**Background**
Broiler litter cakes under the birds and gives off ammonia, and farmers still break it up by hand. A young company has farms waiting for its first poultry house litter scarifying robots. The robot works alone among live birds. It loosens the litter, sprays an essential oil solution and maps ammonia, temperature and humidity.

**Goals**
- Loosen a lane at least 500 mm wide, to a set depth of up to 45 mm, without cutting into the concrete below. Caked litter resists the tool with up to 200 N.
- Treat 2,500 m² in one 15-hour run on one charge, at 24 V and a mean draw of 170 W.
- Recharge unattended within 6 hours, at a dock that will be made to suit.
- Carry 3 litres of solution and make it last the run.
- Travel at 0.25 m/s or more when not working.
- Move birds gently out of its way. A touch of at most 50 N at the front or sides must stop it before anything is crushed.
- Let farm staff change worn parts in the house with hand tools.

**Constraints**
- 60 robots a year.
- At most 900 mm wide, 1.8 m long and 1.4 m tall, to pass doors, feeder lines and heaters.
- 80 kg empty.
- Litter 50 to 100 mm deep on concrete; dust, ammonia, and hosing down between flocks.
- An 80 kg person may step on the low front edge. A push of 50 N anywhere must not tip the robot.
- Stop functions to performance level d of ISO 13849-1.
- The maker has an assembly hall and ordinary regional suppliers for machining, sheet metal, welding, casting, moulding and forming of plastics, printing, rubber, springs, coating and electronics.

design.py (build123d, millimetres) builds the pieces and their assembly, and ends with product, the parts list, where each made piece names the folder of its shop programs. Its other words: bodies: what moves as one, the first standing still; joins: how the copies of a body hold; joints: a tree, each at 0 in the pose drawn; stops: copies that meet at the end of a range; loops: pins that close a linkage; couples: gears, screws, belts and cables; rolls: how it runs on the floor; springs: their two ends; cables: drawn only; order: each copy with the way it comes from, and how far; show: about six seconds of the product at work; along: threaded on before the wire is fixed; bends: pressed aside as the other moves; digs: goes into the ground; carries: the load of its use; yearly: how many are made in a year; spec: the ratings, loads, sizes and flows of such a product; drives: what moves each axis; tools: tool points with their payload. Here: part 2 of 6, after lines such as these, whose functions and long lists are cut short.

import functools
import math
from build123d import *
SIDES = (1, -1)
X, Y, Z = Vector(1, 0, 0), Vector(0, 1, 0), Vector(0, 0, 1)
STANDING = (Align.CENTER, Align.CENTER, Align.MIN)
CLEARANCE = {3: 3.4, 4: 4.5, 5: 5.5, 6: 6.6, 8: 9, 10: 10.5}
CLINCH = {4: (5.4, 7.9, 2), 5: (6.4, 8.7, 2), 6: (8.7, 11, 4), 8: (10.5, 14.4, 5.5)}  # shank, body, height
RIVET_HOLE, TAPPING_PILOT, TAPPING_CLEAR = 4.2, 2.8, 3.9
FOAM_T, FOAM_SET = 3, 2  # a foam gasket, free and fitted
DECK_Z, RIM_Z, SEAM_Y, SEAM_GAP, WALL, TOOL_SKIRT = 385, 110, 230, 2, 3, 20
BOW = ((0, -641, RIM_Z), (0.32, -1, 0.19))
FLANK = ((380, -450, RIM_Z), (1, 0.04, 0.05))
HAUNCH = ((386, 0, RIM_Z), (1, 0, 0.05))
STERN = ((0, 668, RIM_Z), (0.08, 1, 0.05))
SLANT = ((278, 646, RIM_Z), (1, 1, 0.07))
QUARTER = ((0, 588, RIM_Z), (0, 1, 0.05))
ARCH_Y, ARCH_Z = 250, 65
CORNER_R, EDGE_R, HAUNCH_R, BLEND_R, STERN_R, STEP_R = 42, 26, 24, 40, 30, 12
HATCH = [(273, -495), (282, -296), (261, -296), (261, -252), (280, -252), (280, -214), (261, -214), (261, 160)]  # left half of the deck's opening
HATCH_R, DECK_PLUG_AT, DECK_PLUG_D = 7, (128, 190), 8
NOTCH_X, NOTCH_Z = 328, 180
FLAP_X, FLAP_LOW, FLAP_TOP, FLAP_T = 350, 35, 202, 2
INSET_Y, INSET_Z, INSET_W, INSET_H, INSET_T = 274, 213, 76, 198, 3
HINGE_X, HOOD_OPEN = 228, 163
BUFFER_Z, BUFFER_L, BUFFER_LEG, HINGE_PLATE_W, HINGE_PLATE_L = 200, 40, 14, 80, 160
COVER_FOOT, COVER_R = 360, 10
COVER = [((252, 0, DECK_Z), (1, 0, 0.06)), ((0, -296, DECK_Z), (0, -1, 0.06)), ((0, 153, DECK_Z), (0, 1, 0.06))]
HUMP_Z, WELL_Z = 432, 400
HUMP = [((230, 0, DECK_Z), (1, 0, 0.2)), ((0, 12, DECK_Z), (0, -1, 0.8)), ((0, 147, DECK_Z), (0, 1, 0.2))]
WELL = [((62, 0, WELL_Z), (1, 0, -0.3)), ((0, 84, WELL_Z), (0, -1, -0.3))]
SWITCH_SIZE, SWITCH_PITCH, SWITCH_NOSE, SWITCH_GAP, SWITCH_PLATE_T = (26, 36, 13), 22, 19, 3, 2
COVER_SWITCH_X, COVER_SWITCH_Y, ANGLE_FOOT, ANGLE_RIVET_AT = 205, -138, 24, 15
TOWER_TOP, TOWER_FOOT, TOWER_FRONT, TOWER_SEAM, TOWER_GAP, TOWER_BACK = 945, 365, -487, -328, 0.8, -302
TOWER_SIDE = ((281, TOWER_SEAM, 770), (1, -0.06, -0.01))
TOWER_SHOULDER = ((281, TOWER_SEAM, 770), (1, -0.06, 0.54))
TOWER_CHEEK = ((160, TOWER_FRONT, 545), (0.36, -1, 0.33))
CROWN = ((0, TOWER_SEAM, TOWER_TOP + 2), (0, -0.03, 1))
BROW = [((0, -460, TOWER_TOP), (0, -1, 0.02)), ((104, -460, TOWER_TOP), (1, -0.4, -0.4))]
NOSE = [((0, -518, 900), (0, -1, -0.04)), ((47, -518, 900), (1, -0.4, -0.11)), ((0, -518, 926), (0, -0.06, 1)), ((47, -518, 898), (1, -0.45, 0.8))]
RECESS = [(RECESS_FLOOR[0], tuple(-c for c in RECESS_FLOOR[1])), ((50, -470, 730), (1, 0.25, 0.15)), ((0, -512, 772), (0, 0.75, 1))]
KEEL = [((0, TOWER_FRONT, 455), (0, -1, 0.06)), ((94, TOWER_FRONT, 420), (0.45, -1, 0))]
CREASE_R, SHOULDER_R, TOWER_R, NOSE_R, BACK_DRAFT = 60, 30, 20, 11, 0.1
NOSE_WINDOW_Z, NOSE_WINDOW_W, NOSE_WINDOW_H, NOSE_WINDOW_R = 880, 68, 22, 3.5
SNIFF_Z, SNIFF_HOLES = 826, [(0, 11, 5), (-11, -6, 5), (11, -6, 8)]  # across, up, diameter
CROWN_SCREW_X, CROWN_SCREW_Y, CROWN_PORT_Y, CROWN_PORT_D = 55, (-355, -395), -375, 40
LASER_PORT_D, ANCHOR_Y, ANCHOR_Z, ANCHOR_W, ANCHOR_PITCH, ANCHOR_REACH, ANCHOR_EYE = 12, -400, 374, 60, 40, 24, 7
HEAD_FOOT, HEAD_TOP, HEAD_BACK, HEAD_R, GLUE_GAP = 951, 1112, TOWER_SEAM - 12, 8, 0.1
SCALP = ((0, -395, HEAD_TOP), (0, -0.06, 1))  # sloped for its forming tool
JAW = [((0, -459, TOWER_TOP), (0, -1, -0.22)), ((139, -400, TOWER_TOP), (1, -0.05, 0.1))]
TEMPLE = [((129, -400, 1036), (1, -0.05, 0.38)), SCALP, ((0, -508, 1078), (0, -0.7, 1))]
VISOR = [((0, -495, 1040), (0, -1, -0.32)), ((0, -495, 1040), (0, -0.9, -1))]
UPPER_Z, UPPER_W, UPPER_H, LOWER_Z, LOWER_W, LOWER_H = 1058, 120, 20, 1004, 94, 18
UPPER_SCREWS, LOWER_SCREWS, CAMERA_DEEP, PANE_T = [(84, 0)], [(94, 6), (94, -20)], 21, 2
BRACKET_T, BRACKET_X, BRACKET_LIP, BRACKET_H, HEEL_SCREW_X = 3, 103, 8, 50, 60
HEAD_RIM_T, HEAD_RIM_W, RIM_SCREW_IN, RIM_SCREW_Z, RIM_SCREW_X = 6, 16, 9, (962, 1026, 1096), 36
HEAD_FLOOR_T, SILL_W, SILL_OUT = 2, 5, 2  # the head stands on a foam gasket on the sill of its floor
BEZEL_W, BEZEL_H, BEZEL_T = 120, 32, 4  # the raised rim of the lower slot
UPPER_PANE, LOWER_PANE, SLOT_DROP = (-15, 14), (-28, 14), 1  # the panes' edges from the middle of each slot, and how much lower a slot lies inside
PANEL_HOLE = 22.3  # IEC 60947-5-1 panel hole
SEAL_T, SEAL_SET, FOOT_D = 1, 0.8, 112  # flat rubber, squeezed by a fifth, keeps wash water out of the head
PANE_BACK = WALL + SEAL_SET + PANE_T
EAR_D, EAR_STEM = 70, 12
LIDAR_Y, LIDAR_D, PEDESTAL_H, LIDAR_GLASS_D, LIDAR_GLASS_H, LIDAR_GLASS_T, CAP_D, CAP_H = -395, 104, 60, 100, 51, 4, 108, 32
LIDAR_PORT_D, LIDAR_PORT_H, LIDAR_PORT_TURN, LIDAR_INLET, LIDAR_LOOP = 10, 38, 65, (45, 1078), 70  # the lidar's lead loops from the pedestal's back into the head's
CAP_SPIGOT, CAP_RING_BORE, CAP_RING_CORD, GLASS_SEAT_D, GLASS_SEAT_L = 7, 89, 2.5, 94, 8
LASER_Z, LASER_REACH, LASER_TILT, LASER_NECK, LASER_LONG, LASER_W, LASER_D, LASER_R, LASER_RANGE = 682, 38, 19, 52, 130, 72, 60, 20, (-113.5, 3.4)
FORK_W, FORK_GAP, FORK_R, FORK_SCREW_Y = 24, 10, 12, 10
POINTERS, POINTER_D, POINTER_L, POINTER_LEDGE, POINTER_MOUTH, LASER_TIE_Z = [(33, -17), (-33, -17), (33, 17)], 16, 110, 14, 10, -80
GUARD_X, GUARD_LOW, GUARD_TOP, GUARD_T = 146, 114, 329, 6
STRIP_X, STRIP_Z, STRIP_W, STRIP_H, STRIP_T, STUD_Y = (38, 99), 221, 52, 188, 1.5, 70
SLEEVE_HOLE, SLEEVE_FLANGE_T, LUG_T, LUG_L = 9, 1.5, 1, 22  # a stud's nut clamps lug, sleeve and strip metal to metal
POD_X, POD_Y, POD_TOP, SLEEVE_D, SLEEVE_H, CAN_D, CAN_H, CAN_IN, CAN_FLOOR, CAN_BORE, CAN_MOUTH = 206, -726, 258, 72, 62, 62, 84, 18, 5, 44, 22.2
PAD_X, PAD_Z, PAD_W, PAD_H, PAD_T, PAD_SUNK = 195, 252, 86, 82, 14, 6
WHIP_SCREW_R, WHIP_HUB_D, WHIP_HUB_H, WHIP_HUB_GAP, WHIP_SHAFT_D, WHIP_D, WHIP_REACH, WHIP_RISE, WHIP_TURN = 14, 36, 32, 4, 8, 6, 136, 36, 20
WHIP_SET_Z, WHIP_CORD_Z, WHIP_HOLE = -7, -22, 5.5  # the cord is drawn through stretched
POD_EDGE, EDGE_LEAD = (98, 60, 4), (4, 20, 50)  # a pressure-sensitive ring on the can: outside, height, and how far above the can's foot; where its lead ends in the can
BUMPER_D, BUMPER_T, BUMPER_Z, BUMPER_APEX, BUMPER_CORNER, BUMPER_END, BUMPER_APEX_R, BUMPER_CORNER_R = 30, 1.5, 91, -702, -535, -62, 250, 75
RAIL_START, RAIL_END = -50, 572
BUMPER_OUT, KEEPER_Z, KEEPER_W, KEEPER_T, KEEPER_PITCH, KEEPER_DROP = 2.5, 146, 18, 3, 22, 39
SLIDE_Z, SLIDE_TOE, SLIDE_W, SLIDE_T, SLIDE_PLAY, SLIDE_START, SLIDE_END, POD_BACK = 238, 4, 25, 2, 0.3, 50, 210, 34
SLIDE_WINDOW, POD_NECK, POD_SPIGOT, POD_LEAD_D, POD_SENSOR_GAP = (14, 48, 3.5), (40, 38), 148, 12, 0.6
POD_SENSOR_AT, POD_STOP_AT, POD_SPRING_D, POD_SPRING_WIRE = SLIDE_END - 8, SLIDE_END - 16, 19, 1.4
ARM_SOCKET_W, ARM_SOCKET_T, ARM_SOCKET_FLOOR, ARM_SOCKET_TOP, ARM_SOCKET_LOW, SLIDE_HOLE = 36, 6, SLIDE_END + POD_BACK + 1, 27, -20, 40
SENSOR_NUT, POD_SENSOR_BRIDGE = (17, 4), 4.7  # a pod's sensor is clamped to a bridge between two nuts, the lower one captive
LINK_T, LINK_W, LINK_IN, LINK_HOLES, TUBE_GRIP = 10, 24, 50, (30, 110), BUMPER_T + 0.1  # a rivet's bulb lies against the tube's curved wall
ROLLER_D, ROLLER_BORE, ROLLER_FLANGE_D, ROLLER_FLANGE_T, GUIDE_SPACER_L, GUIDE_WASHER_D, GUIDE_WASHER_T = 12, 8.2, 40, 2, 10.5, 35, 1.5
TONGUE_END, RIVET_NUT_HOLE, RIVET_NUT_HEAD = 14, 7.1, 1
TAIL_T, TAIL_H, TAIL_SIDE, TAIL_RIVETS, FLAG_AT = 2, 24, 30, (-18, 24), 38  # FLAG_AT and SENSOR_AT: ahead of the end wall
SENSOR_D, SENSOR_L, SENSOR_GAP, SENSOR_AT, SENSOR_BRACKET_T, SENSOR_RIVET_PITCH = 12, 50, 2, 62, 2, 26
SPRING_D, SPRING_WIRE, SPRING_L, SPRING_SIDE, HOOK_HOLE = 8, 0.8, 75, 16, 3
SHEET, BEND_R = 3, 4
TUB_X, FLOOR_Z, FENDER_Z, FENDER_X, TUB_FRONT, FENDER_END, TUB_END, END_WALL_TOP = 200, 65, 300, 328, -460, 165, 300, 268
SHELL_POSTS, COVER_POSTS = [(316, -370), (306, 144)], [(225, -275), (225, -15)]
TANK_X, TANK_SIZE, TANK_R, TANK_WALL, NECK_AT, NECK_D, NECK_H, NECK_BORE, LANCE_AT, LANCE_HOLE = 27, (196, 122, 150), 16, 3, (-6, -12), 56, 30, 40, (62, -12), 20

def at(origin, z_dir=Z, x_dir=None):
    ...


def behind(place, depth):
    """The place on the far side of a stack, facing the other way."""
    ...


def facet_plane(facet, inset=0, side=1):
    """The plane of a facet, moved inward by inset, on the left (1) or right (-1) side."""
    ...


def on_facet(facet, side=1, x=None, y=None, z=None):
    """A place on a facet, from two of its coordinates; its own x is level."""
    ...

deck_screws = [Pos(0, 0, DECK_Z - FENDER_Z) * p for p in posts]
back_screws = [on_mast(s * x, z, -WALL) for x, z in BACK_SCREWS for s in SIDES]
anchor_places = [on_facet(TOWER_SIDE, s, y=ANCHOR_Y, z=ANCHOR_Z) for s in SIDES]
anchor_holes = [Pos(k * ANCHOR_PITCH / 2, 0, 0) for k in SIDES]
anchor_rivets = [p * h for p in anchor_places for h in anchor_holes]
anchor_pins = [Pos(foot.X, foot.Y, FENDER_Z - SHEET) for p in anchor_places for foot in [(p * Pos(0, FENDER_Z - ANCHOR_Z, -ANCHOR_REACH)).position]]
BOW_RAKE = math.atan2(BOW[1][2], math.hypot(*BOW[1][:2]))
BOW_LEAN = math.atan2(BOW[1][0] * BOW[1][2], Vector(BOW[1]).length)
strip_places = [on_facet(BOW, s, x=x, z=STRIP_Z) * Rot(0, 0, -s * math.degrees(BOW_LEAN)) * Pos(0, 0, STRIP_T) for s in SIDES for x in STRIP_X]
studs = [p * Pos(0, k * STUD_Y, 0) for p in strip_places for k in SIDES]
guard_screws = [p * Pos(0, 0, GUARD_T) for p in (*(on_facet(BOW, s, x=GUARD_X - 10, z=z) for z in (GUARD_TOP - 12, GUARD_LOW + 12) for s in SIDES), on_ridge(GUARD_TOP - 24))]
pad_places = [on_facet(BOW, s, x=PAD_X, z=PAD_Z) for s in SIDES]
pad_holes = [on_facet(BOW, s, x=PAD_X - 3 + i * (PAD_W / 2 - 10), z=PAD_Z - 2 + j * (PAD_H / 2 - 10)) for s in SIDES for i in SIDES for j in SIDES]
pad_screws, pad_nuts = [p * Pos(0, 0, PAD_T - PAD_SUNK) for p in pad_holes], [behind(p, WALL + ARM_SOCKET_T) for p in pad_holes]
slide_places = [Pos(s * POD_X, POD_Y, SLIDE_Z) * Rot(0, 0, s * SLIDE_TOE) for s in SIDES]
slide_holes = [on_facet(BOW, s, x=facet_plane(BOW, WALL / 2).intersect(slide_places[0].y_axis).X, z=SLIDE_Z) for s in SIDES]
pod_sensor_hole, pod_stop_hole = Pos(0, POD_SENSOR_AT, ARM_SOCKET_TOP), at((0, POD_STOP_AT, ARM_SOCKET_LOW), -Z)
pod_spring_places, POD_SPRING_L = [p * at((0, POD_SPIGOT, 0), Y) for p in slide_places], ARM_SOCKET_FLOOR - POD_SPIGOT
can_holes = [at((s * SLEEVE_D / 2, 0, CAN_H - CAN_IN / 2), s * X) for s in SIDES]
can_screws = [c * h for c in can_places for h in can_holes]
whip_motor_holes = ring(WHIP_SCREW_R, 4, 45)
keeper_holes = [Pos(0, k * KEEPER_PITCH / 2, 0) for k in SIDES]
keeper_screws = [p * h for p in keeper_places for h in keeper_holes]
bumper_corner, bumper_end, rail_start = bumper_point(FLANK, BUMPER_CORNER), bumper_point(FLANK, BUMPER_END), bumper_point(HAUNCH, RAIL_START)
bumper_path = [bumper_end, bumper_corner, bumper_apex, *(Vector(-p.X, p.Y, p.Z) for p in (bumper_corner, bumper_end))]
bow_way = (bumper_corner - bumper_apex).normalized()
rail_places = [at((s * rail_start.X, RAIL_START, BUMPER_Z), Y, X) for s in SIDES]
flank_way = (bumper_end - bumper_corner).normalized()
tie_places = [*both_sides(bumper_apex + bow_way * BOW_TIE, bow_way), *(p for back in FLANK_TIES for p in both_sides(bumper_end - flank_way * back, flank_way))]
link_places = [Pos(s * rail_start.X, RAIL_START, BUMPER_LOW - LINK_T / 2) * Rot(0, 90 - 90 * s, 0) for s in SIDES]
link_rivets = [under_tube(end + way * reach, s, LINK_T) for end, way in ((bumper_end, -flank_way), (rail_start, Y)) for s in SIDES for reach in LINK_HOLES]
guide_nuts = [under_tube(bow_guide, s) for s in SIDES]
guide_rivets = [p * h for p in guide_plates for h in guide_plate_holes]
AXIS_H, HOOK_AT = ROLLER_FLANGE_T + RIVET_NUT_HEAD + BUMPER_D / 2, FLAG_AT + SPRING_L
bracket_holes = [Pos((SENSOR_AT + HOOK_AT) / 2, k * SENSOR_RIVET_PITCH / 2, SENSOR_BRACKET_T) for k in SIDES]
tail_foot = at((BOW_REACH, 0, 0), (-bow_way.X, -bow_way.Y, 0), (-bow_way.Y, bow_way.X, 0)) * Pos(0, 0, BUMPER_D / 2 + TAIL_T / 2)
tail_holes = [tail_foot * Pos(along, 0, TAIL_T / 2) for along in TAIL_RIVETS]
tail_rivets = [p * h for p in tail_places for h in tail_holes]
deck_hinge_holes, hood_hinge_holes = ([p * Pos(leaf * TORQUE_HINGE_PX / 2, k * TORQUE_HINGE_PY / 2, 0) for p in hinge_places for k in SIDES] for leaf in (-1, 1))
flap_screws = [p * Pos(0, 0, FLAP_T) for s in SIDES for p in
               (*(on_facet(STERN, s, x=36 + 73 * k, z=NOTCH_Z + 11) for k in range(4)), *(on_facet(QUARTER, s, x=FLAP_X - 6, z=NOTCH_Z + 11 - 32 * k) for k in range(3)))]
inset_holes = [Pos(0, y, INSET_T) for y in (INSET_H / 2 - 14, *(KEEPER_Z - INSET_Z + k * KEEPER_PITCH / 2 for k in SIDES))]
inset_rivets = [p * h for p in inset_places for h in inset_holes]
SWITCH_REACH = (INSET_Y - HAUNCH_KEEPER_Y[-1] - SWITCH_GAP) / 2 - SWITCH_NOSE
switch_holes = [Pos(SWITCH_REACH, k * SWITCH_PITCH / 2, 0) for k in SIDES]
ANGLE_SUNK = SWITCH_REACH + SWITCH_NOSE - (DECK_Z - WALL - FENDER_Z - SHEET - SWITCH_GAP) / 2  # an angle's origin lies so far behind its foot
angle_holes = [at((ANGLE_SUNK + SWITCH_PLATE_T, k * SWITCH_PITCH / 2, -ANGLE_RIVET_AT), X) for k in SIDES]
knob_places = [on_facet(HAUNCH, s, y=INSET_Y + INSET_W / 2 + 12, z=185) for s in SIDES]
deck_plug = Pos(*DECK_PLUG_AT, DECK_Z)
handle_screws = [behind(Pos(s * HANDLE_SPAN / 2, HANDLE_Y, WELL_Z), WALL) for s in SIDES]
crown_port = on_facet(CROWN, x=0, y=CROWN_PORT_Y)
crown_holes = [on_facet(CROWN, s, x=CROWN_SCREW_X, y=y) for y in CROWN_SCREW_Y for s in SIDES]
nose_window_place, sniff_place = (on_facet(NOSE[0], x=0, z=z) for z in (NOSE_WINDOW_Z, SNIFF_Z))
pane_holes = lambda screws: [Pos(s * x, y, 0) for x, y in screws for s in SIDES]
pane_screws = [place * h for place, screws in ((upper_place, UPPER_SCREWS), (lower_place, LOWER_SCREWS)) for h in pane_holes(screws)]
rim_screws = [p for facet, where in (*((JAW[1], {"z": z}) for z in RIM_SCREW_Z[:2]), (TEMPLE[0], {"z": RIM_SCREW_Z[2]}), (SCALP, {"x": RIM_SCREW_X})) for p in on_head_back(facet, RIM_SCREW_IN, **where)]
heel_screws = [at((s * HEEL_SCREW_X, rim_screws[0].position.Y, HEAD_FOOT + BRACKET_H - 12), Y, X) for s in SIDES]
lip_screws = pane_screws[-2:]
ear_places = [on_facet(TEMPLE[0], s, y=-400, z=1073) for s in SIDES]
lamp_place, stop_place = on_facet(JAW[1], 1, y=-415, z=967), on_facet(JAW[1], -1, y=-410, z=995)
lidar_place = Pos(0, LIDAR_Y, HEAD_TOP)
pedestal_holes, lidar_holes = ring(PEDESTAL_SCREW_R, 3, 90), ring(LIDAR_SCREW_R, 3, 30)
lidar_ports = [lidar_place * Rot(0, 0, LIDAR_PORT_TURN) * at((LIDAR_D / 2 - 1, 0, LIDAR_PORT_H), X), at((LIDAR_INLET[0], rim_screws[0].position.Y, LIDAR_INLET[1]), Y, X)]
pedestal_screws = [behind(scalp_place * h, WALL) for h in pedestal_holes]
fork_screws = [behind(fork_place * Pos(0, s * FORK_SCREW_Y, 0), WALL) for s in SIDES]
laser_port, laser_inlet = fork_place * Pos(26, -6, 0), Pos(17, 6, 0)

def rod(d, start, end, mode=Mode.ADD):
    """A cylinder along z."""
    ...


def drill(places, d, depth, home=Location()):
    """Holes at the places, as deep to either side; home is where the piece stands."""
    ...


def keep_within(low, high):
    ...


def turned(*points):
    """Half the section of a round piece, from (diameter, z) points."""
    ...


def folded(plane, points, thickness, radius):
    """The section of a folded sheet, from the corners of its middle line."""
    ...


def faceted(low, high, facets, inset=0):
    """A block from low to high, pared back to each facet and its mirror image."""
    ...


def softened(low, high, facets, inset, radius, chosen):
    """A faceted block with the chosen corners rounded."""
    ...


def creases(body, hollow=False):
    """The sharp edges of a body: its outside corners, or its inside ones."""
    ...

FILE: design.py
# ---- The skin's bodies. With inset = WALL each is the inside of its cover, and so the forming tool.

@functools.cache
def bow_form(inset):
    """V bow, waisted flanks, and the arched haunches that lead into the hood."""
    foot, top, end = RIM_Z - TOOL_SKIRT, DECK_Z - inset, SEAM_Y + 10
    with BuildPart() as haunch:
        with Locations((0, ARCH_Y, ARCH_Z)):
            Cylinder(top - ARCH_Z, 900, rotation=(0, 90, 0))
        add(faceted((-450, -200, foot), (450, end, 400), [HAUNCH], inset), mode=Mode.INTERSECT)
        fillet([e for e in haunch.edges() if min(e.bounding_box().size.Y, e.bounding_box().size.Z) > 200], HAUNCH_R - inset)
    with BuildPart() as form:
        add(faceted((-450, -800, foot), (450, end, top), [BOW, FLANK], inset))
        fillet([e for e in form.edges() if e.bounding_box().size.Z > 200 and e.center().Y < 0], CORNER_R - inset)
        fillet([e for e in form.faces().sort_by(Axis.Z)[-1].edges() if e.center().Y < SEAM_Y], EDGE_R - inset)
        add(haunch.part)
        fillet(creases(form.part, hollow=True), BLEND_R + inset)
    return form.part


@functools.cache
def hood_form(inset, foot=RIM_Z - TOOL_SKIRT):
    """Straight flanks and a stepped stern."""
    top, start = DECK_Z - inset, SEAM_Y - 10
    upright = lambda edges: [e for e in edges if e.bounding_box().size.Z > 200 and e.center().Y > 400]
    with BuildPart() as form:
        add(faceted((-450, start, foot), (450, 800, top), [HAUNCH, QUARTER], inset))
        add(faceted((-360, 500, foot), (360, 800, top), [STERN, SLANT], inset))
        fillet(upright(creases(form.part, hollow=True)), STEP_R + inset)
        fillet(upright(creases(form.part)), STERN_R - inset)
        fillet([e for e in form.faces().sort_by(Axis.Z)[-1].edges() if e.center().Y > SEAM_Y], HAUNCH_R - inset)
    return form.part


@functools.cache
def cover_form(inset):
    """A flat lid with a hump over the tank's filler, and a well for its handle."""
    foot = COVER_FOOT - 8
    with BuildPart() as form:
        add(softened((-300, -400, foot), (300, 200, DECK_Z - inset), COVER, inset, COVER_R - inset, lambda c: c.Z > foot + 1))
        add(softened((-300, -100, foot + 14), (300, 200, HUMP_Z - inset), HUMP, inset, COVER_R + 4 - inset, lambda c: c.Z > foot + 15))
        add(softened((-200, 0, WELL_Z - inset), (200, 200, 460), WELL, -inset, COVER_R + inset, lambda c: c.Z < 459 and c.Y < 199), mode=Mode.SUBTRACT)
        fillet([e for e in creases(form.part) if e.center().Z > DECK_Z], 6 - inset)
    return form.part


@functools.cache
def tower_form(inset):
    """Cheeks, brow, nose, and the recess for the laser."""
    back, foot = TOWER_SEAM + 8, TOWER_FOOT - TOOL_SKIRT
    shown = lambda edges: [e for e in edges if e.center().Y < back - 1 and e.center().Z > foot + 1]
    with BuildPart() as brow:
        add(softened((-200, -500, 780), (200, -335, 1000), [*BROW, CROWN], inset, 16 - inset, lambda c: c.Y < -450 and 800 < c.Z < 930))
        fillet([e for e in creases(brow.part) if e.center().Y < -340 and e.center().Z > 930], 10 - inset)
    with BuildPart() as form:
        add(faceted((-300, TOWER_FRONT + inset, foot), (300, back, 1000), [TOWER_SIDE, TOWER_SHOULDER, TOWER_CHEEK, CROWN], inset))
        fillet([e for e in shown(form.edges()) if abs(e.center().X) > 170 and e.bounding_box().size.Z < 20], SHOULDER_R - inset)
        fillet([e for e in shown(creases(form.part)) if 400 < e.center().Z < 900 and abs(e.center().X) < 200], CREASE_R - inset)
        fillet(shown(creases(form.part)), TOWER_R - inset)
        add(brow.part)
        add(softened((-130, -540, 690), (130, -400, 1000), NOSE, inset, NOSE_R - inset, lambda c: c.Y < -401 and c.Z > 691))
        add(softened((-140, -560, 440), (140, -380, 900), RECESS, -inset, NOSE_R + inset, lambda c: c.Y > -559 and c.Z > 441), mode=Mode.SUBTRACT)
        fillet(creases(form.part, hollow=True), 10 + inset)
        fillet([e for e in shown(creases(form.part)) if abs(e.center().X) < 100 and e.center().Z < 800], 6 - inset)
        add(faceted((-140, -520, foot), (140, TOWER_FRONT + 10, 500), KEEL, inset))
    return form.part


@functools.cache
def back_form(inset):
    """A shallow tray that closes the tower from behind"""
    front, foot = TOWER_SEAM - 8, TOWER_FOOT - TOOL_SKIRT
    rim = [(point, (i, BACK_DRAFT, k)) for point, (i, _, k) in (TOWER_SIDE, TOWER_SHOULDER, CROWN)]
    with BuildPart() as form:
        add(softened((-300, front, foot), (300, TOWER_BACK - inset, 1000), rim, inset, SHOULDER_R - inset, lambda c: front + 1 < c.Y < TOWER_BACK - 5 and c.Z > 700))
        fillet([e for e in form.faces().sort_by(Axis.Y)[-1].edges() if e.center().Z > foot + 1], 18 - inset)
    return form.part


@functools.cache
def head_form(inset):
    """An overhanging visor over a leaning jaw."""
    back, foot = HEAD_BACK + 8, HEAD_FOOT - TOOL_SKIRT
    shown = lambda edges: [e for e in edges if e.center().Y < back - 1 and e.center().Z > foot + 1]
    with BuildPart() as form:
        add(faceted((-200, -600, foot), (200, back, 1200), [*JAW, *TEMPLE], inset))
        add(faceted((-200, -600, 1000), (200, -400, 1200), [*VISOR, *TEMPLE, JAW[1]], inset))
        fillet(shown(creases(form.part)), HEAD_R - inset)
        fillet(creases(form.part, hollow=True), HEAD_R + inset)
    return form.part


@functools.cache
def tank_form(inset):
    with BuildPart() as form:
        with Locations((0, 0, TANK_SIZE[2] / 2)):
            Box(*(side - 2 * inset for side in TANK_SIZE))
        fillet(form.edges(), TANK_R - inset)
        with Locations(NECK_AT):
            rod(NECK_D - 2 * inset, TANK_SIZE[2] / 2, TANK_SIZE[2] + NECK_H - inset)
        fillet(form.faces().sort_by(Axis.Z)[-1].edges(), 6 - inset)
        fillet(creases(form.part, hollow=True), 4 + inset)
    return form.part


def hatch_outline():
    with BuildSketch() as hatch:
        Polygon(*HATCH, *((-x, y) for x, y in HATCH[::-1]), align=None)
        fillet(hatch.vertices(), HATCH_R)
    return hatch.sketch


# ---- Covers. Each list of holes is (places, diameter).

SHELL_HOLES = [(deck_screws[:4] + deck_hinge_holes, CLEARANCE[6]), (keeper_screws, CLEARANCE[4]), (studs, SLEEVE_HOLE), ([p * Pos(0, 0, -GUARD_T) for p in guard_screws], CLEARANCE[4]),
               (pad_holes, CLEARANCE[5]), (slide_holes, SLIDE_HOLE), ([deck_plug], DECK_PLUG_D)]
HOOD_HOLES = [(hood_hinge_holes, CLEARANCE[6]), (flap_screws, CLEARANCE[4]), (inset_rivets, RIVET_HOLE), (knob_places, CLEARANCE[5])]
COVER_HOLES = [(deck_screws[4:], CLEARANCE[6]), ([behind(p, WALL) for p in handle_screws], CLEARANCE[4])]
TOWER_HOLES = [(crown_holes, CLEARANCE[5]), ([crown_port], CROWN_PORT_D), ([behind(p, WALL) for p in fork_screws], TAPPING_CLEAR), ([laser_port], LASER_PORT_D), (anchor_rivets, RIVET_HOLE),
               *(([sniff_place * Pos(x, y, 0)], d) for x, y, d in SNIFF_HOLES)]
HEAD_HOLES = [(pane_screws, CLEARANCE[4]), ([lamp_place, stop_place], PANEL_HOLE), (ear_places, EAR_STEM + 0.5), ([behind(p, WALL) for p in pedestal_screws], TAPPING_CLEAR)]
BACK_HOLES = [(back_screws, CLEARANCE[5])]


def make_front_shell():
    with BuildPart() as shell:
        add(bow_form(0))
        add(bow_form(WALL), mode=Mode.SUBTRACT)
        keep_within((-500, -800, RIM_Z), (500, SEAM_Y, 500))
        with BuildSketch(Plane.XY.offset(DECK_Z)):
            add(hatch_outline())
        extrude(amount=4 * WALL, both=True, mode=Mode.SUBTRACT)
        for places, d in SHELL_HOLES:
            drill(places, d, 10)
    return shell.part


def make_hood():
    with BuildPart() as hood:
        add(hood_form(0))
        add(hood_form(WALL), mode=Mode.SUBTRACT)
        keep_within((-500, SEAM_Y + SEAM_GAP, RIM_Z), (500, 800, 500))
        with Locations((0, STERN[0][1], RIM_Z)):
            Box(2 * NOTCH_X, 300, 2 * (NOTCH_Z - RIM_Z), mode=Mode.SUBTRACT)
        for places, d in HOOD_HOLES:
            drill(places, d, 10)
    return hood.part


def make_deck_cover():
    with BuildPart() as cover:
        add(cover_form(0))
        add(cover_form(WALL), mode=Mode.SUBTRACT)
        keep_within((-300, -400, COVER_FOOT), (300, 200, 500))
        for places, d in COVER_HOLES:
            drill(places, d, 5)
    return cover.part


def make_tower_front():
    with BuildPart() as tower:
        add(tower_form(0))
        add(tower_form(WALL), mode=Mode.SUBTRACT)
        keep_within((-300, -600, TOWER_FOOT), (300, TOWER_SEAM, 1000))
        with BuildSketch(Plane.XZ.offset(-nose_window_place.position.Y)):
            with Locations((0, NOSE_WINDOW_Z)):
                RectangleRounded(NOSE_WINDOW_W, NOSE_WINDOW_H, NOSE_WINDOW_R)
        extrude(amount=2 * WALL, both=True, mode=Mode.SUBTRACT)
        for places, d in TOWER_HOLES:
            drill(places, d, 5)
    return tower.part


def make_tower_back():
    with BuildPart() as back:
        add(back_form(0))
        add(back_form(WALL), mode=Mode.SUBTRACT)
        keep_within((-300, TOWER_SEAM + TOWER_GAP, TOWER_FOOT), (300, 0, 1000))
        for places, d in BACK_HOLES:
            drill(places, d, 5)
    return back.part


def make_flap():
    with BuildPart() as flap:
        add(hood_form(-FLAP_T, 0))
        add(hood_form(0, 0), mode=Mode.SUBTRACT)
        keep_within((-FLAP_X, 500, FLAP_LOW), (FLAP_X, 800, FLAP_TOP))
        drill(flap_screws, CLEARANCE[4], 5)
    return flap.part


def make_flank_inset():
    with BuildPart() as inset:
        with BuildSketch():
            RectangleRounded(INSET_W, INSET_H, 4)
        extrude(amount=INSET_T)
        drill(inset_holes, RIVET_HOLE, 5)
    return inset.part


def make_deck_hinge_plate():
    # Carries a hinge's torque to the post beside it
    (x, y), inner, end = SHELL_POSTS[1], HINGE_X - 32, SEAM_Y - 2
    with BuildPart() as plate:
        with BuildSketch() as outline:
            Polygon((inner, end), (inner, end - 48), (x - 40, y + 22), (x - 14, y - 12), (x + 8, y - 12), (x + 8, y + 16), (x - 36, end), align=None)
            fillet(outline.vertices(), 6)
        extrude(amount=SHEET / 2, both=True)
        drill(deck_hinge_holes[:2], CLINCH[6][0], SHEET, Pos(0, 0, DECK_Z))
        drill([Pos(x, y, 0)], CLEARANCE[6], SHEET)
    return plate.part


def make_hood_hinge_plate():
    # Bonded under the hood, over which it spreads a hinge's torque
    with BuildPart() as plate:
        with BuildSketch():
            with Locations((0, SEAM_GAP + 2 + HINGE_PLATE_L / 2)):
                RectangleRounded(HINGE_PLATE_W, HINGE_PLATE_L, 10)
        extrude(amount=-SHEET)
        drill(hood_hinge_holes[:2], CLINCH[6][0], SHEET + 1, Pos(HINGE_X, SEAM_Y, DECK_Z))
    return plate.part


def make_switch_plate():
    with BuildPart() as plate:
        with BuildSketch():
            with Locations((SWITCH_REACH / 2 + 2, 0)):
                RectangleRounded(SWITCH_REACH + KEEPER_W + 4, SWITCH_SIZE[1] + 4, 4)
        extrude(amount=SWITCH_PLATE_T)
        drill(keeper_holes, RIVET_HOLE, 2 * SWITCH_PLATE_T)
        drill(switch_holes, 4, 2 * SWITCH_PLATE_T)
    return plate.part


def make_switch_angle():
    """One is riveted to the deck plate, the other bonded under the deck cover."""
    t = SWITCH_PLATE_T
    with BuildPart() as angle:
        extrude(folded(Plane.XZ, [(SWITCH_REACH + SWITCH_NOSE - 6, t / 2), (ANGLE_SUNK + t / 2, t / 2), (ANGLE_SUNK + t / 2, -ANGLE_FOOT)], t, t), amount=SWITCH_SIZE[1] / 2 + 2, both=True)
        drill(angle_holes, RIVET_HOLE, 2 * t)
        drill(switch_holes, 4, 2 * t)
    return angle.part


def camera_windows():
    """Both slots as seen from the front."""
    with BuildSketch() as windows:
        with Locations((0, UPPER_Z)):
            RectangleRounded(UPPER_W, UPPER_H, NOSE_WINDOW_R)
        with Locations((0, LOWER_Z)):
            SlotOverall(LOWER_W, LOWER_H)
    return windows.sketch


def make_head():
    with BuildPart() as head:
        add(head_form(0))
        add(head_form(WALL), mode=Mode.SUBTRACT)
        keep_within((-200, -600, HEAD_FOOT), (200, HEAD_BACK - GLUE_GAP, 1200))
        with BuildSketch(Plane.XZ.offset(450)):
            add(camera_windows())
        extrude(amount=80, mode=Mode.SUBTRACT)
        for places, d in HEAD_HOLES:
            drill(places, d, 5)
    return head.part


def head_outline(inset=0, foot=HEAD_FOOT):
    """The head's section at its rear edge."""
    rear = Plane.XZ.offset(-HEAD_BACK)
    corner = lambda one, two: facet_plane(one, inset).intersect(two).intersect(rear)
    half = [corner(JAW[1], Plane.XY.offset(foot)), corner(JAW[1], facet_plane(TEMPLE[0], inset)), corner(TEMPLE[0], facet_plane(SCALP, inset))]
    with BuildSketch(rear) as outline:
        Polygon(*((p.X, p.Z) for p in half), *((-p.X, p.Z) for p in half[::-1]), align=None)
        fillet(outline.vertices().sort_by(Axis.Y)[2:], HEAD_R)
    return outline.sketch


def head_arch(thickness, hole):
    """A band along the head's sides and top, with holes for the back's screws."""
    with BuildPart() as arch:
        extrude(head_outline(), amount=thickness, dir=Y)
        extrude(head_outline(HEAD_RIM_W, HEAD_FOOT - 1), amount=thickness, dir=Y, mode=Mode.SUBTRACT)
        drill(rim_screws, hole, 15)
    return arch.part


def make_head_rim():
    # Solvent-welded to the head's rear edge; its inserts take the back's screws
    return head_arch(HEAD_RIM_T, 5)


def make_head_gasket():
    return head_arch(FOAM_T, CLEARANCE[4])


def make_head_back():
    with BuildPart() as back:
        extrude(head_outline(), amount=WALL, dir=Y)
        drill(rim_screws + heel_screws, CLEARANCE[4], 15)
        drill(lidar_ports[1:], LIDAR_PORT_D, 15)
    return back.part


def head_plan(front, side, rear, radius):
    """The head's outline at its foot, inset at the front and the sides."""
    foot, back = Plane.XY.offset(HEAD_FOOT), Plane.XZ.offset(-rear)
    half = [facet_plane(JAW[1], side).intersect(end).intersect(foot) for end in (facet_plane(JAW[0], front), back)]
    with BuildSketch() as plan:
        Polygon(*((p.X, p.Y) for p in half), *((-p.X, p.Y) for p in half[::-1]), align=None)
        fillet(plan.vertices().group_by(Axis.Y)[0], radius)
        fillet(plan.vertices().group_by(Axis.Y)[-1], 2)
    return plan.sketch


def sill_outlines():
    """The outside and the inside of the band on which the head, its rim and its back stand."""
    heel = HEAD_BACK + HEAD_RIM_T + FOAM_SET
    return head_plan(0, 0, heel + WALL + SILL_OUT, HEAD_R), head_plan(SILL_W, HEAD_RIM_W, heel, 2)


def make_head_floor():
    # Shuts the head from below, where it overhangs the brow. It lies on the sloping crown, under the bracket, and its sill is level
    outside, inside = sill_outlines()
    top = Pos(0, 0, HEAD_FOOT - FOAM_SET)
    with BuildPart() as well:
        extrude(top * Pos(0, 0, 1) * inside, amount=12, dir=-Z)
        split(bisect_by=facet_plane(CROWN, -HEAD_FLOOR_T), keep=Keep.TOP)
    with BuildPart() as floor:
        extrude(top * outside, amount=12, dir=-Z)
        split(bisect_by=facet_plane(CROWN), keep=Keep.TOP)
        add(well.part, mode=Mode.SUBTRACT)
        drill(crown_holes, CLEARANCE[5], 9)
        drill([crown_port], CROWN_PORT_D, 9)
    return floor.part


def make_floor_gasket():
    outside, inside = sill_outlines()
    with BuildPart() as gasket:
        extrude(outside, amount=FOAM_T, dir=Z)
        extrude(inside, amount=FOAM_T, dir=Z, mode=Mode.SUBTRACT)
    return gasket.part


def make_head_bracket():
    # Screwed to the crown from above. The lower pane's last two screws hold the head to its lip, two of the back's to its heel
    on_crown = lambda y: (y, on_facet(CROWN, x=0, y=y).position.Z + (HEAD_FLOOR_T + BRACKET_T / 2) * Vector(CROWN[1]).length)
    inset = PANE_BACK + BRACKET_T / 2
    heel, lip = heel_screws[0].position.Y - WALL - BRACKET_T / 2, (lip_screws[0] * Pos(0, BRACKET_LIP, -inset)).position
    toe = facet_plane(JAW[0], inset).intersect(facet_plane(CROWN, -HEAD_FLOOR_T - BRACKET_T / 2)).intersect(Plane.YZ)
    with BuildPart() as bracket:
        extrude(folded(Plane.YZ, [(lip.Y, lip.Z), on_crown(toe.Y), on_crown(heel), (heel, HEAD_FOOT + BRACKET_H)], BRACKET_T, BEND_R), amount=BRACKET_X, both=True)
        for places, d in ((crown_holes, CLEARANCE[5]), ([crown_port], CROWN_PORT_D + 8), (heel_screws + lip_screws, CLINCH[4][0])):
            drill(places, d, 10)
    return bracket.part


def make_tower_anchor():
    # Stands on the mudguard, over a pin that locates the tower's side
    lean = math.asin(TOWER_SIDE[1][2] / Vector(TOWER_SIDE[1]).length)
    on_foot = lambda out: ((FENDER_Z + SHEET / 2 - ANCHOR_Z - out * math.sin(lean)) / math.cos(lean), out)
    leg = -WALL - SHEET / 2
    with BuildPart() as anchor:
        extrude(folded(Plane.YZ, [(10, leg), on_foot(leg), on_foot(-ANCHOR_REACH - 11)], SHEET, BEND_R), amount=ANCHOR_W / 2, both=True)
        drill(anchor_holes, RIVET_HOLE, 8)
        drill(anchor_pins[:1], ANCHOR_EYE, 2 * SHEET + 1, anchor_places[0])
    return anchor.part


def pane_outline(screws, low, high):
    with BuildSketch() as outline:
        with Locations((0, (low + high) / 2)):
            RectangleRounded(2 * screws[0][0] + 18, high - low, 3)
        with Locations(*pane_holes(screws)):
            Circle(CLEARANCE[4] / 2, mode=Mode.SUBTRACT)
    return outline.sketch


def make_upper_pane():
    with BuildPart() as pane:
        extrude(pane_outline(UPPER_SCREWS, *UPPER_PANE), amount=PANE_T)
    return pane.part


def make_lower_pane():
    with BuildPart() as pane:
        extrude(pane_outline(LOWER_SCREWS, *LOWER_PANE), amount=PANE_T)
    return pane.part


def make_upper_pane_gasket():
    with BuildPart() as gasket:
        with BuildSketch():
            add(pane_outline(UPPER_SCREWS, *UPPER_PANE))
            with Locations((0, -SLOT_DROP)):
                RectangleRounded(UPPER_W, UPPER_H + 1, NOSE_WINDOW_R, mode=Mode.SUBTRACT)
        extrude(amount=SEAL_T)
    return gasket.part


def make_lower_pane_gasket():
    with BuildPart() as gasket:
        with BuildSketch():
            add(pane_outline(LOWER_SCREWS, *LOWER_PANE))
            with Locations((0, -SLOT_DROP)):
                SlotOverall(LOWER_W, LOWER_H + 1, mode=Mode.SUBTRACT)
        extrude(amount=SEAL_T)
    return gasket.part


def make_lower_bezel():
    with BuildPart() as bezel:
        with BuildSketch():
            SlotOverall(BEZEL_W, BEZEL_H)
        extrude(amount=BEZEL_T)
        fillet(bezel.edges().group_by(Axis.Z)[-1], BEZEL_T - 1)
        with BuildSketch():
            SlotOverall(LOWER_W + 2, LOWER_H + 2)
        extrude(amount=BEZEL_T, mode=Mode.SUBTRACT)
    return bezel.part


def make_nose_pane():
    with BuildPart() as pane:
        with BuildSketch():
            RectangleRounded(NOSE_WINDOW_W - 1, NOSE_WINDOW_H - 1, NOSE_WINDOW_R)
        extrude(amount=PANE_T)
    return pane.part


def make_lidar_pedestal():
    glass_bore = GLASS_SEAT_D
    with BuildPart() as pedestal:
        revolve(turned((LIDAR_D - 8, -4), (FOOT_D, -4), (FOOT_D, 5.5), (LIDAR_D, 7.5), (LIDAR_D, PEDESTAL_H), (glass_bore - 0.4, PEDESTAL_H), (glass_bore - 0.4, PEDESTAL_H + 3), (glass_bore - 2, PEDESTAL_H + 4),
                       (glass_bore - 6, PEDESTAL_H + 4), (glass_bore - 6, PEDESTAL_H), (16, PEDESTAL_H), (16, PEDESTAL_H - 5), (LIDAR_D - 8, PEDESTAL_H - 5)), Axis.Z)
        with Locations(*pedestal_holes):
            rod(13, -4, PEDESTAL_H - 2)
        split(bisect_by=Plane((0, 0, 0), z_dir=SCALP[1]).offset(SEAL_SET), keep=Keep.TOP)  # its foot takes up the head's draft
        drill(pedestal_screws, TAPPING_PILOT, WALL + 14, lidar_place)
        drill([h * Pos(0, 0, PEDESTAL_H) for h in lidar_holes], CLEARANCE[3], 6)
        drill(lidar_ports[:1], LIDAR_PORT_D, 6, lidar_place)
        drill(up(lidar_ports[:1], 2), LIDAR_PORT_D + 5, 2, lidar_place)  # flat for the grommet
    return pedestal.part


def make_pedestal_gasket():
    with BuildPart() as gasket:
        rod(FOOT_D, 0, SEAL_T)
        drill(pedestal_holes, TAPPING_CLEAR, 2 * SEAL_T)
    return gasket.part


GLASS_BORE = LIDAR_GLASS_D - 2 * LIDAR_GLASS_T
GLASS_SEAT = [(GLASS_SEAT_D + 1.4, 0), (GLASS_SEAT_D, 2), (GLASS_SEAT_D, GLASS_SEAT_L), (GLASS_BORE, GLASS_SEAT_L)]


def make_lidar_window():
    """Cast tube, with a bored seat and a lead-in at each end."""
    with BuildPart() as window:
        revolve(turned((LIDAR_GLASS_D, 0), *GLASS_SEAT, *((d, LIDAR_GLASS_H - z) for d, z in GLASS_SEAT[::-1]), (LIDAR_GLASS_D, LIDAR_GLASS_H)), Axis.Z)
    return window.part


def make_lidar_cap():
    """It pulls off the window, in which an O-ring, squeezed by a fifth, holds it."""
    bore = GLASS_SEAT_D / 2
    spigot, groove = bore - 0.3, bore - 0.8 * CAP_RING_CORD
    with BuildPart() as cap:
        with BuildSketch(Plane.XZ):
            with BuildLine():
                Polyline((0, CAP_H), (0, CAP_H - 3), (spigot - 22, CAP_H - 7), (groove - 2, 10), (groove - 2, -CAP_SPIGOT), (spigot, -CAP_SPIGOT), (spigot, 0), (CAP_D / 2, 0), (CAP_D / 2, 8))
                Spline((CAP_D / 2, 8), (CAP_D / 2 - 14, CAP_H - 7), (0, CAP_H), tangents=((0, 1), (-1, 0)))
            make_face()
            with Locations((groove, -CAP_SPIGOT / 2)):
                Rectangle(CAP_RING_CORD, 1.4 * CAP_RING_CORD, align=(Align.MIN, Align.CENTER), mode=Mode.SUBTRACT)
        revolve(axis=Axis.Z)
    return cap.part


def make_laser_fork():
    with BuildPart() as fork:
        rod(36, 0, 14)
        chamfer(fork.edges().sort_by(Axis.Z)[-1], 3)
        with BuildSketch(Plane.YZ):
            with Locations((0, (LASER_REACH + FORK_R + 1) / 2)):
                SlotCenterToCenter(LASER_REACH - FORK_R - 1, 2 * FORK_R, rotation=90)
        extrude(amount=FORK_W / 2, both=True)
        with Locations((0, 0, 16)):
            Box(FORK_GAP, 40, 50, align=STANDING, mode=Mode.SUBTRACT)
        drill([at((0, 0, LASER_REACH), X)], CLEARANCE[5], FORK_W)
        drill([Pos(0, s * FORK_SCREW_Y, 0) for s in SIDES], TAPPING_PILOT, 12)
    return fork.part


def make_laser_link():
    with BuildPart() as link:
        with BuildSketch(Plane.YZ):
            with Locations((0, -15)):
                SlotCenterToCenter(30, 2 * FORK_R - 2, rotation=90)
        extrude(amount=FORK_GAP / 2, both=True)
        revolve(turned((0, -LASER_NECK), (26, -LASER_NECK), (26, 6 - LASER_NECK), (18, 14 - LASER_NECK), (18, -32), (8, -26), (0, -26)), Axis.Z)
        with Locations((0, 0, -LASER_NECK)):
            Box(14, 14, 6)  # square spigot
        drill([at((0, 0, 0), X)], CLEARANCE[5], FORK_W)
        drill([Pos(0, 0, -LASER_NECK)], TAPPING_PILOT, 16)
    return link.part


def make_laser_housing():
    with BuildPart() as housing:
        with BuildSketch():
            RectangleRounded(LASER_W, LASER_D, LASER_R)
        extrude(amount=-LASER_LONG)
        chamfer(housing.edges().group_by(Axis.Z)[0] + housing.edges().group_by(Axis.Z)[-1], 3)
        rod(50, -LASER_LONG, -7, Mode.SUBTRACT)
        Box(14.4, 14.4, 6, mode=Mode.SUBTRACT)
        drill([Location()], TAPPING_CLEAR, 10)
        drill([laser_inlet], 7, 10)
        with Locations(*POINTERS):
            rod(POINTER_D + 0.2, POINTER_LEDGE - LASER_LONG, 1, Mode.SUBTRACT)
            rod(POINTER_MOUTH, -LASER_LONG, 0, Mode.SUBTRACT)  # the beam's way out
    return housing.part


# ---- Bow fittings and bumper

def bow_layer(thickness, under=0):
    """A layer that lies on the bow, or with both sizes negative, behind it."""
    ridge = lambda c: abs(c.X) < 1 and 1 < c.Z < 399 and c.Y < -400
    with BuildPart() as layer:
        add(softened((-450, -800, 0), (450, -300, 400), [BOW], -thickness, CORNER_R + thickness, ridge))
        add(softened((-450, -800, 0), (450, -300, 400), [BOW], -under, CORNER_R + under, ridge), mode=Mode.SUBTRACT)
    return layer.part


def strip_outline(play=0):
    """A parallelogram, so that its edges are plumb and level on the raked bow."""
    w, h = STRIP_W / 2 + play, STRIP_H / 2 + play
    skew = w * math.tan(BOW_LEAN)
    with BuildSketch() as outline:
        Polygon((-w, -h - skew), (w, -h + skew), (w, h + skew), (-w, h - skew), align=None)
        fillet(outline.vertices(), 3 + play)
    return outline.sketch


def guard_blank():
    """A frame with a window for each charging contact, before the hole in its ridge is drilled."""
    middle = on_facet(BOW, x=0, z=(GUARD_LOW + GUARD_TOP) / 2)
    reach, height = (on_facet(BOW, x=GUARD_X, z=middle.position.Z).position - middle.position).length, (GUARD_TOP - GUARD_LOW) / math.cos(BOW_RAKE)
    skew = height / 2 * math.tan(BOW_LEAN)
    with BuildPart() as guard:
        with BuildSketch(Plane(middle)) as half:
            Polygon((-20, -height / 2), (reach - skew, -height / 2), (reach + skew, height / 2), (-20, height / 2), align=None)
            fillet(half.vertices().sort_by(Axis.X)[2:], 8)
        extrude(amount=2 * GUARD_T, both=True)
        split(bisect_by=Plane.YZ, keep=Keep.TOP)
        for place in strip_places[:2]:
            with BuildSketch(Plane(place)):
                add(strip_outline(0.5))
        extrude(amount=3 * GUARD_T, both=True, mode=Mode.SUBTRACT)
        mirror(about=Plane.YZ)
        add(bow_layer(GUARD_T), mode=Mode.INTERSECT)
        drill(guard_screws[:4], CLEARANCE[4], GUARD_T + 2)
    return guard.part

def make_contact_guard():
    with BuildPart() as guard:
        add(guard_blank())
        drill(guard_screws[4:], CLEARANCE[4], GUARD_T + 2)
    return guard.part


def make_contact_strip():
    with BuildPart() as strip:
        extrude(strip_outline(), amount=STRIP_T / 2, both=True)
        drill([Pos(0, k * STUD_Y, 0) for k in SIDES], 5, 2)
    return strip.part


@functools.cache
def across_slide(length):
    """The plane across the left pod's slide, facing back."""
    return Plane(slide_places[0] * at((0, length, 0), Y, -X))


def pad_outline():
    with BuildSketch(Plane.XZ.offset(500)) as outline:
        with Locations((PAD_X, PAD_Z)):
            RectangleRounded(PAD_W, PAD_H, 7)
    return outline.sketch


def slide_way(start, end):
    """The room in which the left pod's tube runs, with a lead-in at its start."""
    side = SLIDE_W + 2 * SLIDE_PLAY
    with BuildPart() as way:
        with BuildSketch(across_slide(start)):
            Rectangle(side, side)
        extrude(amount=end - start)
        with BuildSketch(across_slide(start)):
            Rectangle(side + 2, side + 2)
        extrude(amount=1, taper=45)
    return way.part


@functools.cache
def make_left_whip_arm():
    with BuildPart() as arm:
        extrude(pad_outline(), amount=200)
        add(bow_layer(PAD_T), mode=Mode.INTERSECT)
        with BuildSketch(Plane(pad_places[0] * Pos(0, -2, PAD_T - 2))):
            RectangleRounded(42, 62, 6)
        with BuildSketch(Plane(slide_places[0] * at((0, SLIDE_START + POD_BACK, 0), -Y, X))):
            RectangleRounded(POD_NECK[0], POD_NECK[1] + 4, 6)
        loft()
        add(slide_way(SLIDE_START + POD_BACK, SLIDE_END), mode=Mode.SUBTRACT)
        drill(pad_holes[:4], CLEARANCE[5], PAD_T)
        drill([p * Pos(0, 0, PAD_T) for p in pad_holes[:4]], 11, PAD_SUNK)
    return arm.part


def make_right_whip_arm():
    with BuildPart() as arm:
        add(make_left_whip_arm())
        mirror(about=Plane.YZ, mode=Mode.REPLACE)
    return arm.part


@functools.cache
def make_left_arm_socket():
    # Backs the skin behind the arm, guides the tube's tail, seats its spring and holds its sensor and its stop screw
    home = slide_places[0]
    with BuildPart() as flange:
        extrude(pad_outline(), amount=200)
        add(bow_layer(-WALL, -WALL - ARM_SOCKET_T), mode=Mode.INTERSECT)
    with BuildPart() as socket:
        with BuildSketch(across_slide(POD_SPIGOT)):
            RectangleRounded(ARM_SOCKET_W, ARM_SOCKET_W, 5)
        extrude(amount=ARM_SOCKET_FLOOR + 4 - POD_SPIGOT)
        with Locations(home * pod_sensor_hole):
            rod(SENSOR_D + 18, ARM_SOCKET_W / 2 - ARM_SOCKET_TOP - 1, 0)
        with Locations(home * behind(pod_sensor_hole, POD_SENSOR_BRIDGE)):
            Box(ARM_SOCKET_W, SENSOR_NUT[0] + 0.3, SENSOR_NUT[1] + 0.3, align=STANDING, mode=Mode.SUBTRACT)
        with Locations(home * pod_stop_hole):
            rod(12, ARM_SOCKET_LOW, 0)
        split(bisect_by=facet_plane(BOW, WALL + 1), keep=Keep.BOTTOM)
        add(flange.part)
        add(slide_way(POD_SPIGOT, ARM_SOCKET_FLOOR), mode=Mode.SUBTRACT)
        drill([home * at((0, ARM_SOCKET_FLOOR, 0), Y)], POD_LEAD_D, 5)
        drill([home * pod_sensor_hole], SENSOR_D + 0.4, ARM_SOCKET_TOP)
        drill([home * pod_stop_hole], 5, -ARM_SOCKET_LOW)  # M4 insert
        drill(pad_nuts[:4], CLEARANCE[5], ARM_SOCKET_T + 1)
    return socket.part


def make_right_arm_socket():
    with BuildPart() as socket:
        add(make_left_arm_socket())
        mirror(about=Plane.YZ, mode=Mode.REPLACE)
    return socket.part


def make_pod_head():
    """The sleeve that takes the can; its spigot is bonded into the slide, and the spring bears on the spigot's end."""
    top, spigot = POD_TOP - SLIDE_Z, SLIDE_W - 2 * SLIDE_T - 0.2
    with BuildPart() as head:
        rod(SLEEVE_D, top - SLEEVE_H, top)
        with BuildSketch(Plane.XZ):
            RectangleRounded(*POD_NECK, 6)
        extrude(amount=-SLIDE_START)
        with BuildSketch(Plane.XZ):
            RectangleRounded(spigot, spigot, 1)
        extrude(amount=-POD_SPIGOT)
        chamfer(head.faces().sort_by(Axis.Y)[-1].edges(), 0.5)
        rod(CAN_D + 0.4, top - SLEEVE_H, top - SLEEVE_H + CAN_IN, Mode.SUBTRACT)
        rod(CAN_D - 8, top - SLEEVE_H, top - 4, Mode.SUBTRACT)
        drill([at((0, POD_SPIGOT, 0), Y)], POD_LEAD_D, POD_SPIGOT)
        drill(can_screws[:2], TAPPING_CLEAR, 6, slide_places[0])
    return head.part


def slide_window():
    """In the slide's top for the sensor, and in its bottom for the stop screw, which meets its rear end."""
    with BuildSketch() as window:
        with Locations((0, POD_STOP_AT + 2 - SLIDE_WINDOW[1] / 2)):
            RectangleRounded(*SLIDE_WINDOW)
    return window.sketch


def make_pod_slide():
    with BuildPart() as slide:
        with BuildSketch(Plane.XZ.offset(-SLIDE_START)):
            Rectangle(SLIDE_W, SLIDE_W)
            Rectangle(SLIDE_W - 2 * SLIDE_T, SLIDE_W - 2 * SLIDE_T, mode=Mode.SUBTRACT)
        extrude(amount=SLIDE_START - SLIDE_END)
        extrude(slide_window(), amount=SLIDE_W, both=True, mode=Mode.SUBTRACT)
    return slide.part


def make_pod_spring():
    return make_ring(POD_SPRING_D - 2 * POD_SPRING_WIRE, POD_SPRING_D, POD_SPRING_L)


def make_pod_can():
    with BuildPart() as can:
        revolve(turned((CAN_MOUTH, 0), (CAN_D - 6, 0), (CAN_D, 3), (CAN_D, CAN_H - 1), (CAN_D - 2, CAN_H), (CAN_BORE, CAN_H), (CAN_BORE, CAN_FLOOR), (CAN_MOUTH, CAN_FLOOR)), Axis.Z)
        drill(whip_motor_holes, CLEARANCE[3], CAN_FLOOR + 1)
        drill(can_holes, TAPPING_PILOT, 16)
        drill([at((EDGE_LEAD[0], CAN_D / 2, EDGE_LEAD[2]), Y)], 4, 12)  # the edge's lead, under the edge
    return can.part


def make_whip_hub():
    with BuildPart() as hub:
        rod(WHIP_HUB_D, -WHIP_HUB_H, 0)
        chamfer(hub.edges().filter_by(GeomType.CIRCLE), 1)
        rod(WHIP_SHAFT_D, -WHIP_HUB_H, 0, Mode.SUBTRACT)
        drill([at((0, 0, WHIP_CORD_Z), X)], WHIP_HOLE, WHIP_HUB_D)
        drill([at((0, WHIP_HUB_D / 2, WHIP_SET_Z), Y)], 4, WHIP_HUB_D / 2)  # M4
    return hub.part


def make_whip():
    # Cut short enough to swing clear of the bow
    with BuildPart() as whip:
        with BuildLine() as path:
            Line((-WHIP_HUB_D, 0, 0), (WHIP_HUB_D, 0, 0))
            for s in SIDES:
                TangentArc((s * WHIP_HUB_D, 0, 0), (s * WHIP_REACH, 0, WHIP_RISE), tangent=(s, 0, 0))
        way = path.wire()
        with BuildSketch(Plane(way @ 0, z_dir=way % 0)):
            Circle(WHIP_D / 2)
        sweep(path=way)
    return whip.part


link_holes = [p * Pos(0, 0, -LINK_T) for p in link_rivets]
BUMPER_HOLES = [([p * Pos(0, 0, -TAIL_T) for p in tail_rivets] + link_holes[:4], RIVET_HOLE), (guide_nuts, RIVET_NUT_HOLE)]
RAIL_HOLES = [rail_places[0].inverse() * p for p in link_holes[4:6] + [rivet * Pos(0, 0, -SHEET) for rivet in guide_rivets[:2]]]


def make_front_bumper():
    with BuildPart() as bumper:
        with BuildLine() as path:
            FilletPolyline(*bumper_path, radius=(BUMPER_CORNER_R, BUMPER_APEX_R, BUMPER_CORNER_R))
        with BuildSketch(Plane(bumper_end, z_dir=flank_way)):
            Circle(BUMPER_D / 2)
            Circle(BUMPER_D / 2 - BUMPER_T, mode=Mode.SUBTRACT)
        sweep(path=path.wire())
        for places, d in BUMPER_HOLES:
            drill(places, d, 8)
    return bumper.part


def make_side_rail():
    with BuildPart() as rail:
        rod(BUMPER_D, 0, RAIL_END - RAIL_START)
        rod(BUMPER_D - 2 * BUMPER_T, 0, RAIL_END - RAIL_START, Mode.SUBTRACT)
        drill(RAIL_HOLES, RIVET_HOLE, 8)
    return rail.part


def make_keeper():
    # A rubbing strip inside the skirt, which keeps a lifted tube off the skirt's edge
    top = (KEEPER_PITCH + KEEPER_W) / 2
    with BuildPart() as keeper:
        with BuildSketch():
            with Locations((0, (top - KEEPER_DROP) / 2)):
                RectangleRounded(KEEPER_W, top + KEEPER_DROP, 6)
        extrude(amount=-KEEPER_T)
        drill(keeper_holes, CLEARANCE[4], 2 * KEEPER_T)
    return keeper.part


def make_bumper_tail():
    # Reaches back from the front tube; its flag faces the sensor and takes the spring's hook
    flag, toe = FLAG_AT - TAIL_T / 2, (tail_foot * Pos(TAIL_RIVETS[0] - 10, 0, 0)).position
    knee = toe.X - (TAIL_SIDE - toe.Y) * bow_way.Y / bow_way.X
    with BuildPart() as tail:
        extrude(folded(Plane.XY, [(flag, -SENSOR_D), (flag, TAIL_SIDE), (knee, TAIL_SIDE), (toe.X, toe.Y)], TAIL_T, TAIL_T), amount=TAIL_H / 2, both=True)
        drill(tail_holes, RIVET_HOLE, 2 * TAIL_T)
        drill([at((flag, SPRING_SIDE, 0), X)], HOOK_HOLE, TAIL_T)
    return tail.part


def make_sensor_bracket():
    # Holds a bumper sensor in its rear leg, and the spring's other hook in its front leg
    t, narrow = SENSOR_BRACKET_T, SENSOR_D / 2 + 4
    with BuildPart() as bracket:
        extrude(folded(Plane.XZ, [(SENSOR_AT, AXIS_H + narrow), (SENSOR_AT, t / 2), (HOOK_AT + t / 2, t / 2), (HOOK_AT + t / 2, AXIS_H + 5)], t, t), amount=SPRING_SIDE + 5, both=True)
        with Locations(*((SENSOR_AT, s * (narrow + 10), 0) for s in SIDES)):
            Box(6 * t, 20, 4 * AXIS_H, mode=Mode.SUBTRACT)
        drill([at((SENSOR_AT, 0, AXIS_H), X)], SENSOR_D + 0.3, t)
        drill([at((HOOK_AT, s * SPRING_SIDE, AXIS_H), X) for s in SIDES], HOOK_HOLE, 2 * t)
        drill(bracket_holes, RIVET_HOLE, 2 * t)
    return bracket.part


ROLLER_L = GUIDE_SPACER_L - 0.3
ROLLER_OUTSIDE = [(ROLLER_D - 0.6, ROLLER_L), (ROLLER_D, ROLLER_L - 0.3), (ROLLER_D, ROLLER_FLANGE_T), (ROLLER_FLANGE_D, ROLLER_FLANGE_T), (ROLLER_FLANGE_D, 0)]


def make_guide_roller():
    # Its flange carries the bumper on the outrigger, its neck runs along the window
    with BuildPart() as roller:
        revolve(turned((ROLLER_BORE, ROLLER_L), *ROLLER_OUTSIDE, (ROLLER_BORE, 0)), Axis.Z)
    return roller.part


def make_bumper_spring():
    return make_ring(SPRING_D - 2 * SPRING_WIRE, SPRING_D, SPRING_L)


def make_bumper_link():
    # Joins the front tube to a rail from below
    home, half = link_places[0], LINK_W / 2
    near, far, tie = ((home.inverse() * p).position for p in (*link_rivets[:2], tie_places[2]))
    tail = LINK_HOLES[1] + half
    with BuildPart() as link:
        with BuildSketch() as outline:
            Polygon((far.X - half, far.Y - half), (far.X + half, far.Y - half), (near.X + half, near.Y), (half, half), (half, tail), (-half, tail), (-LINK_IN, half), (-LINK_IN, near.Y), align=None)
            fillet(outline.vertices(), 6)
            with Locations((tie.X, tie.Y + 3.5)):
                RectangleRounded(16, 11, 2, mode=Mode.SUBTRACT)  # for the cable tie
        extrude(amount=LINK_T / 2, both=True)
        drill(link_rivets[:2] + link_rivets[4:6], RIVET_HOLE, 2 * LINK_T, home)
    return link.part
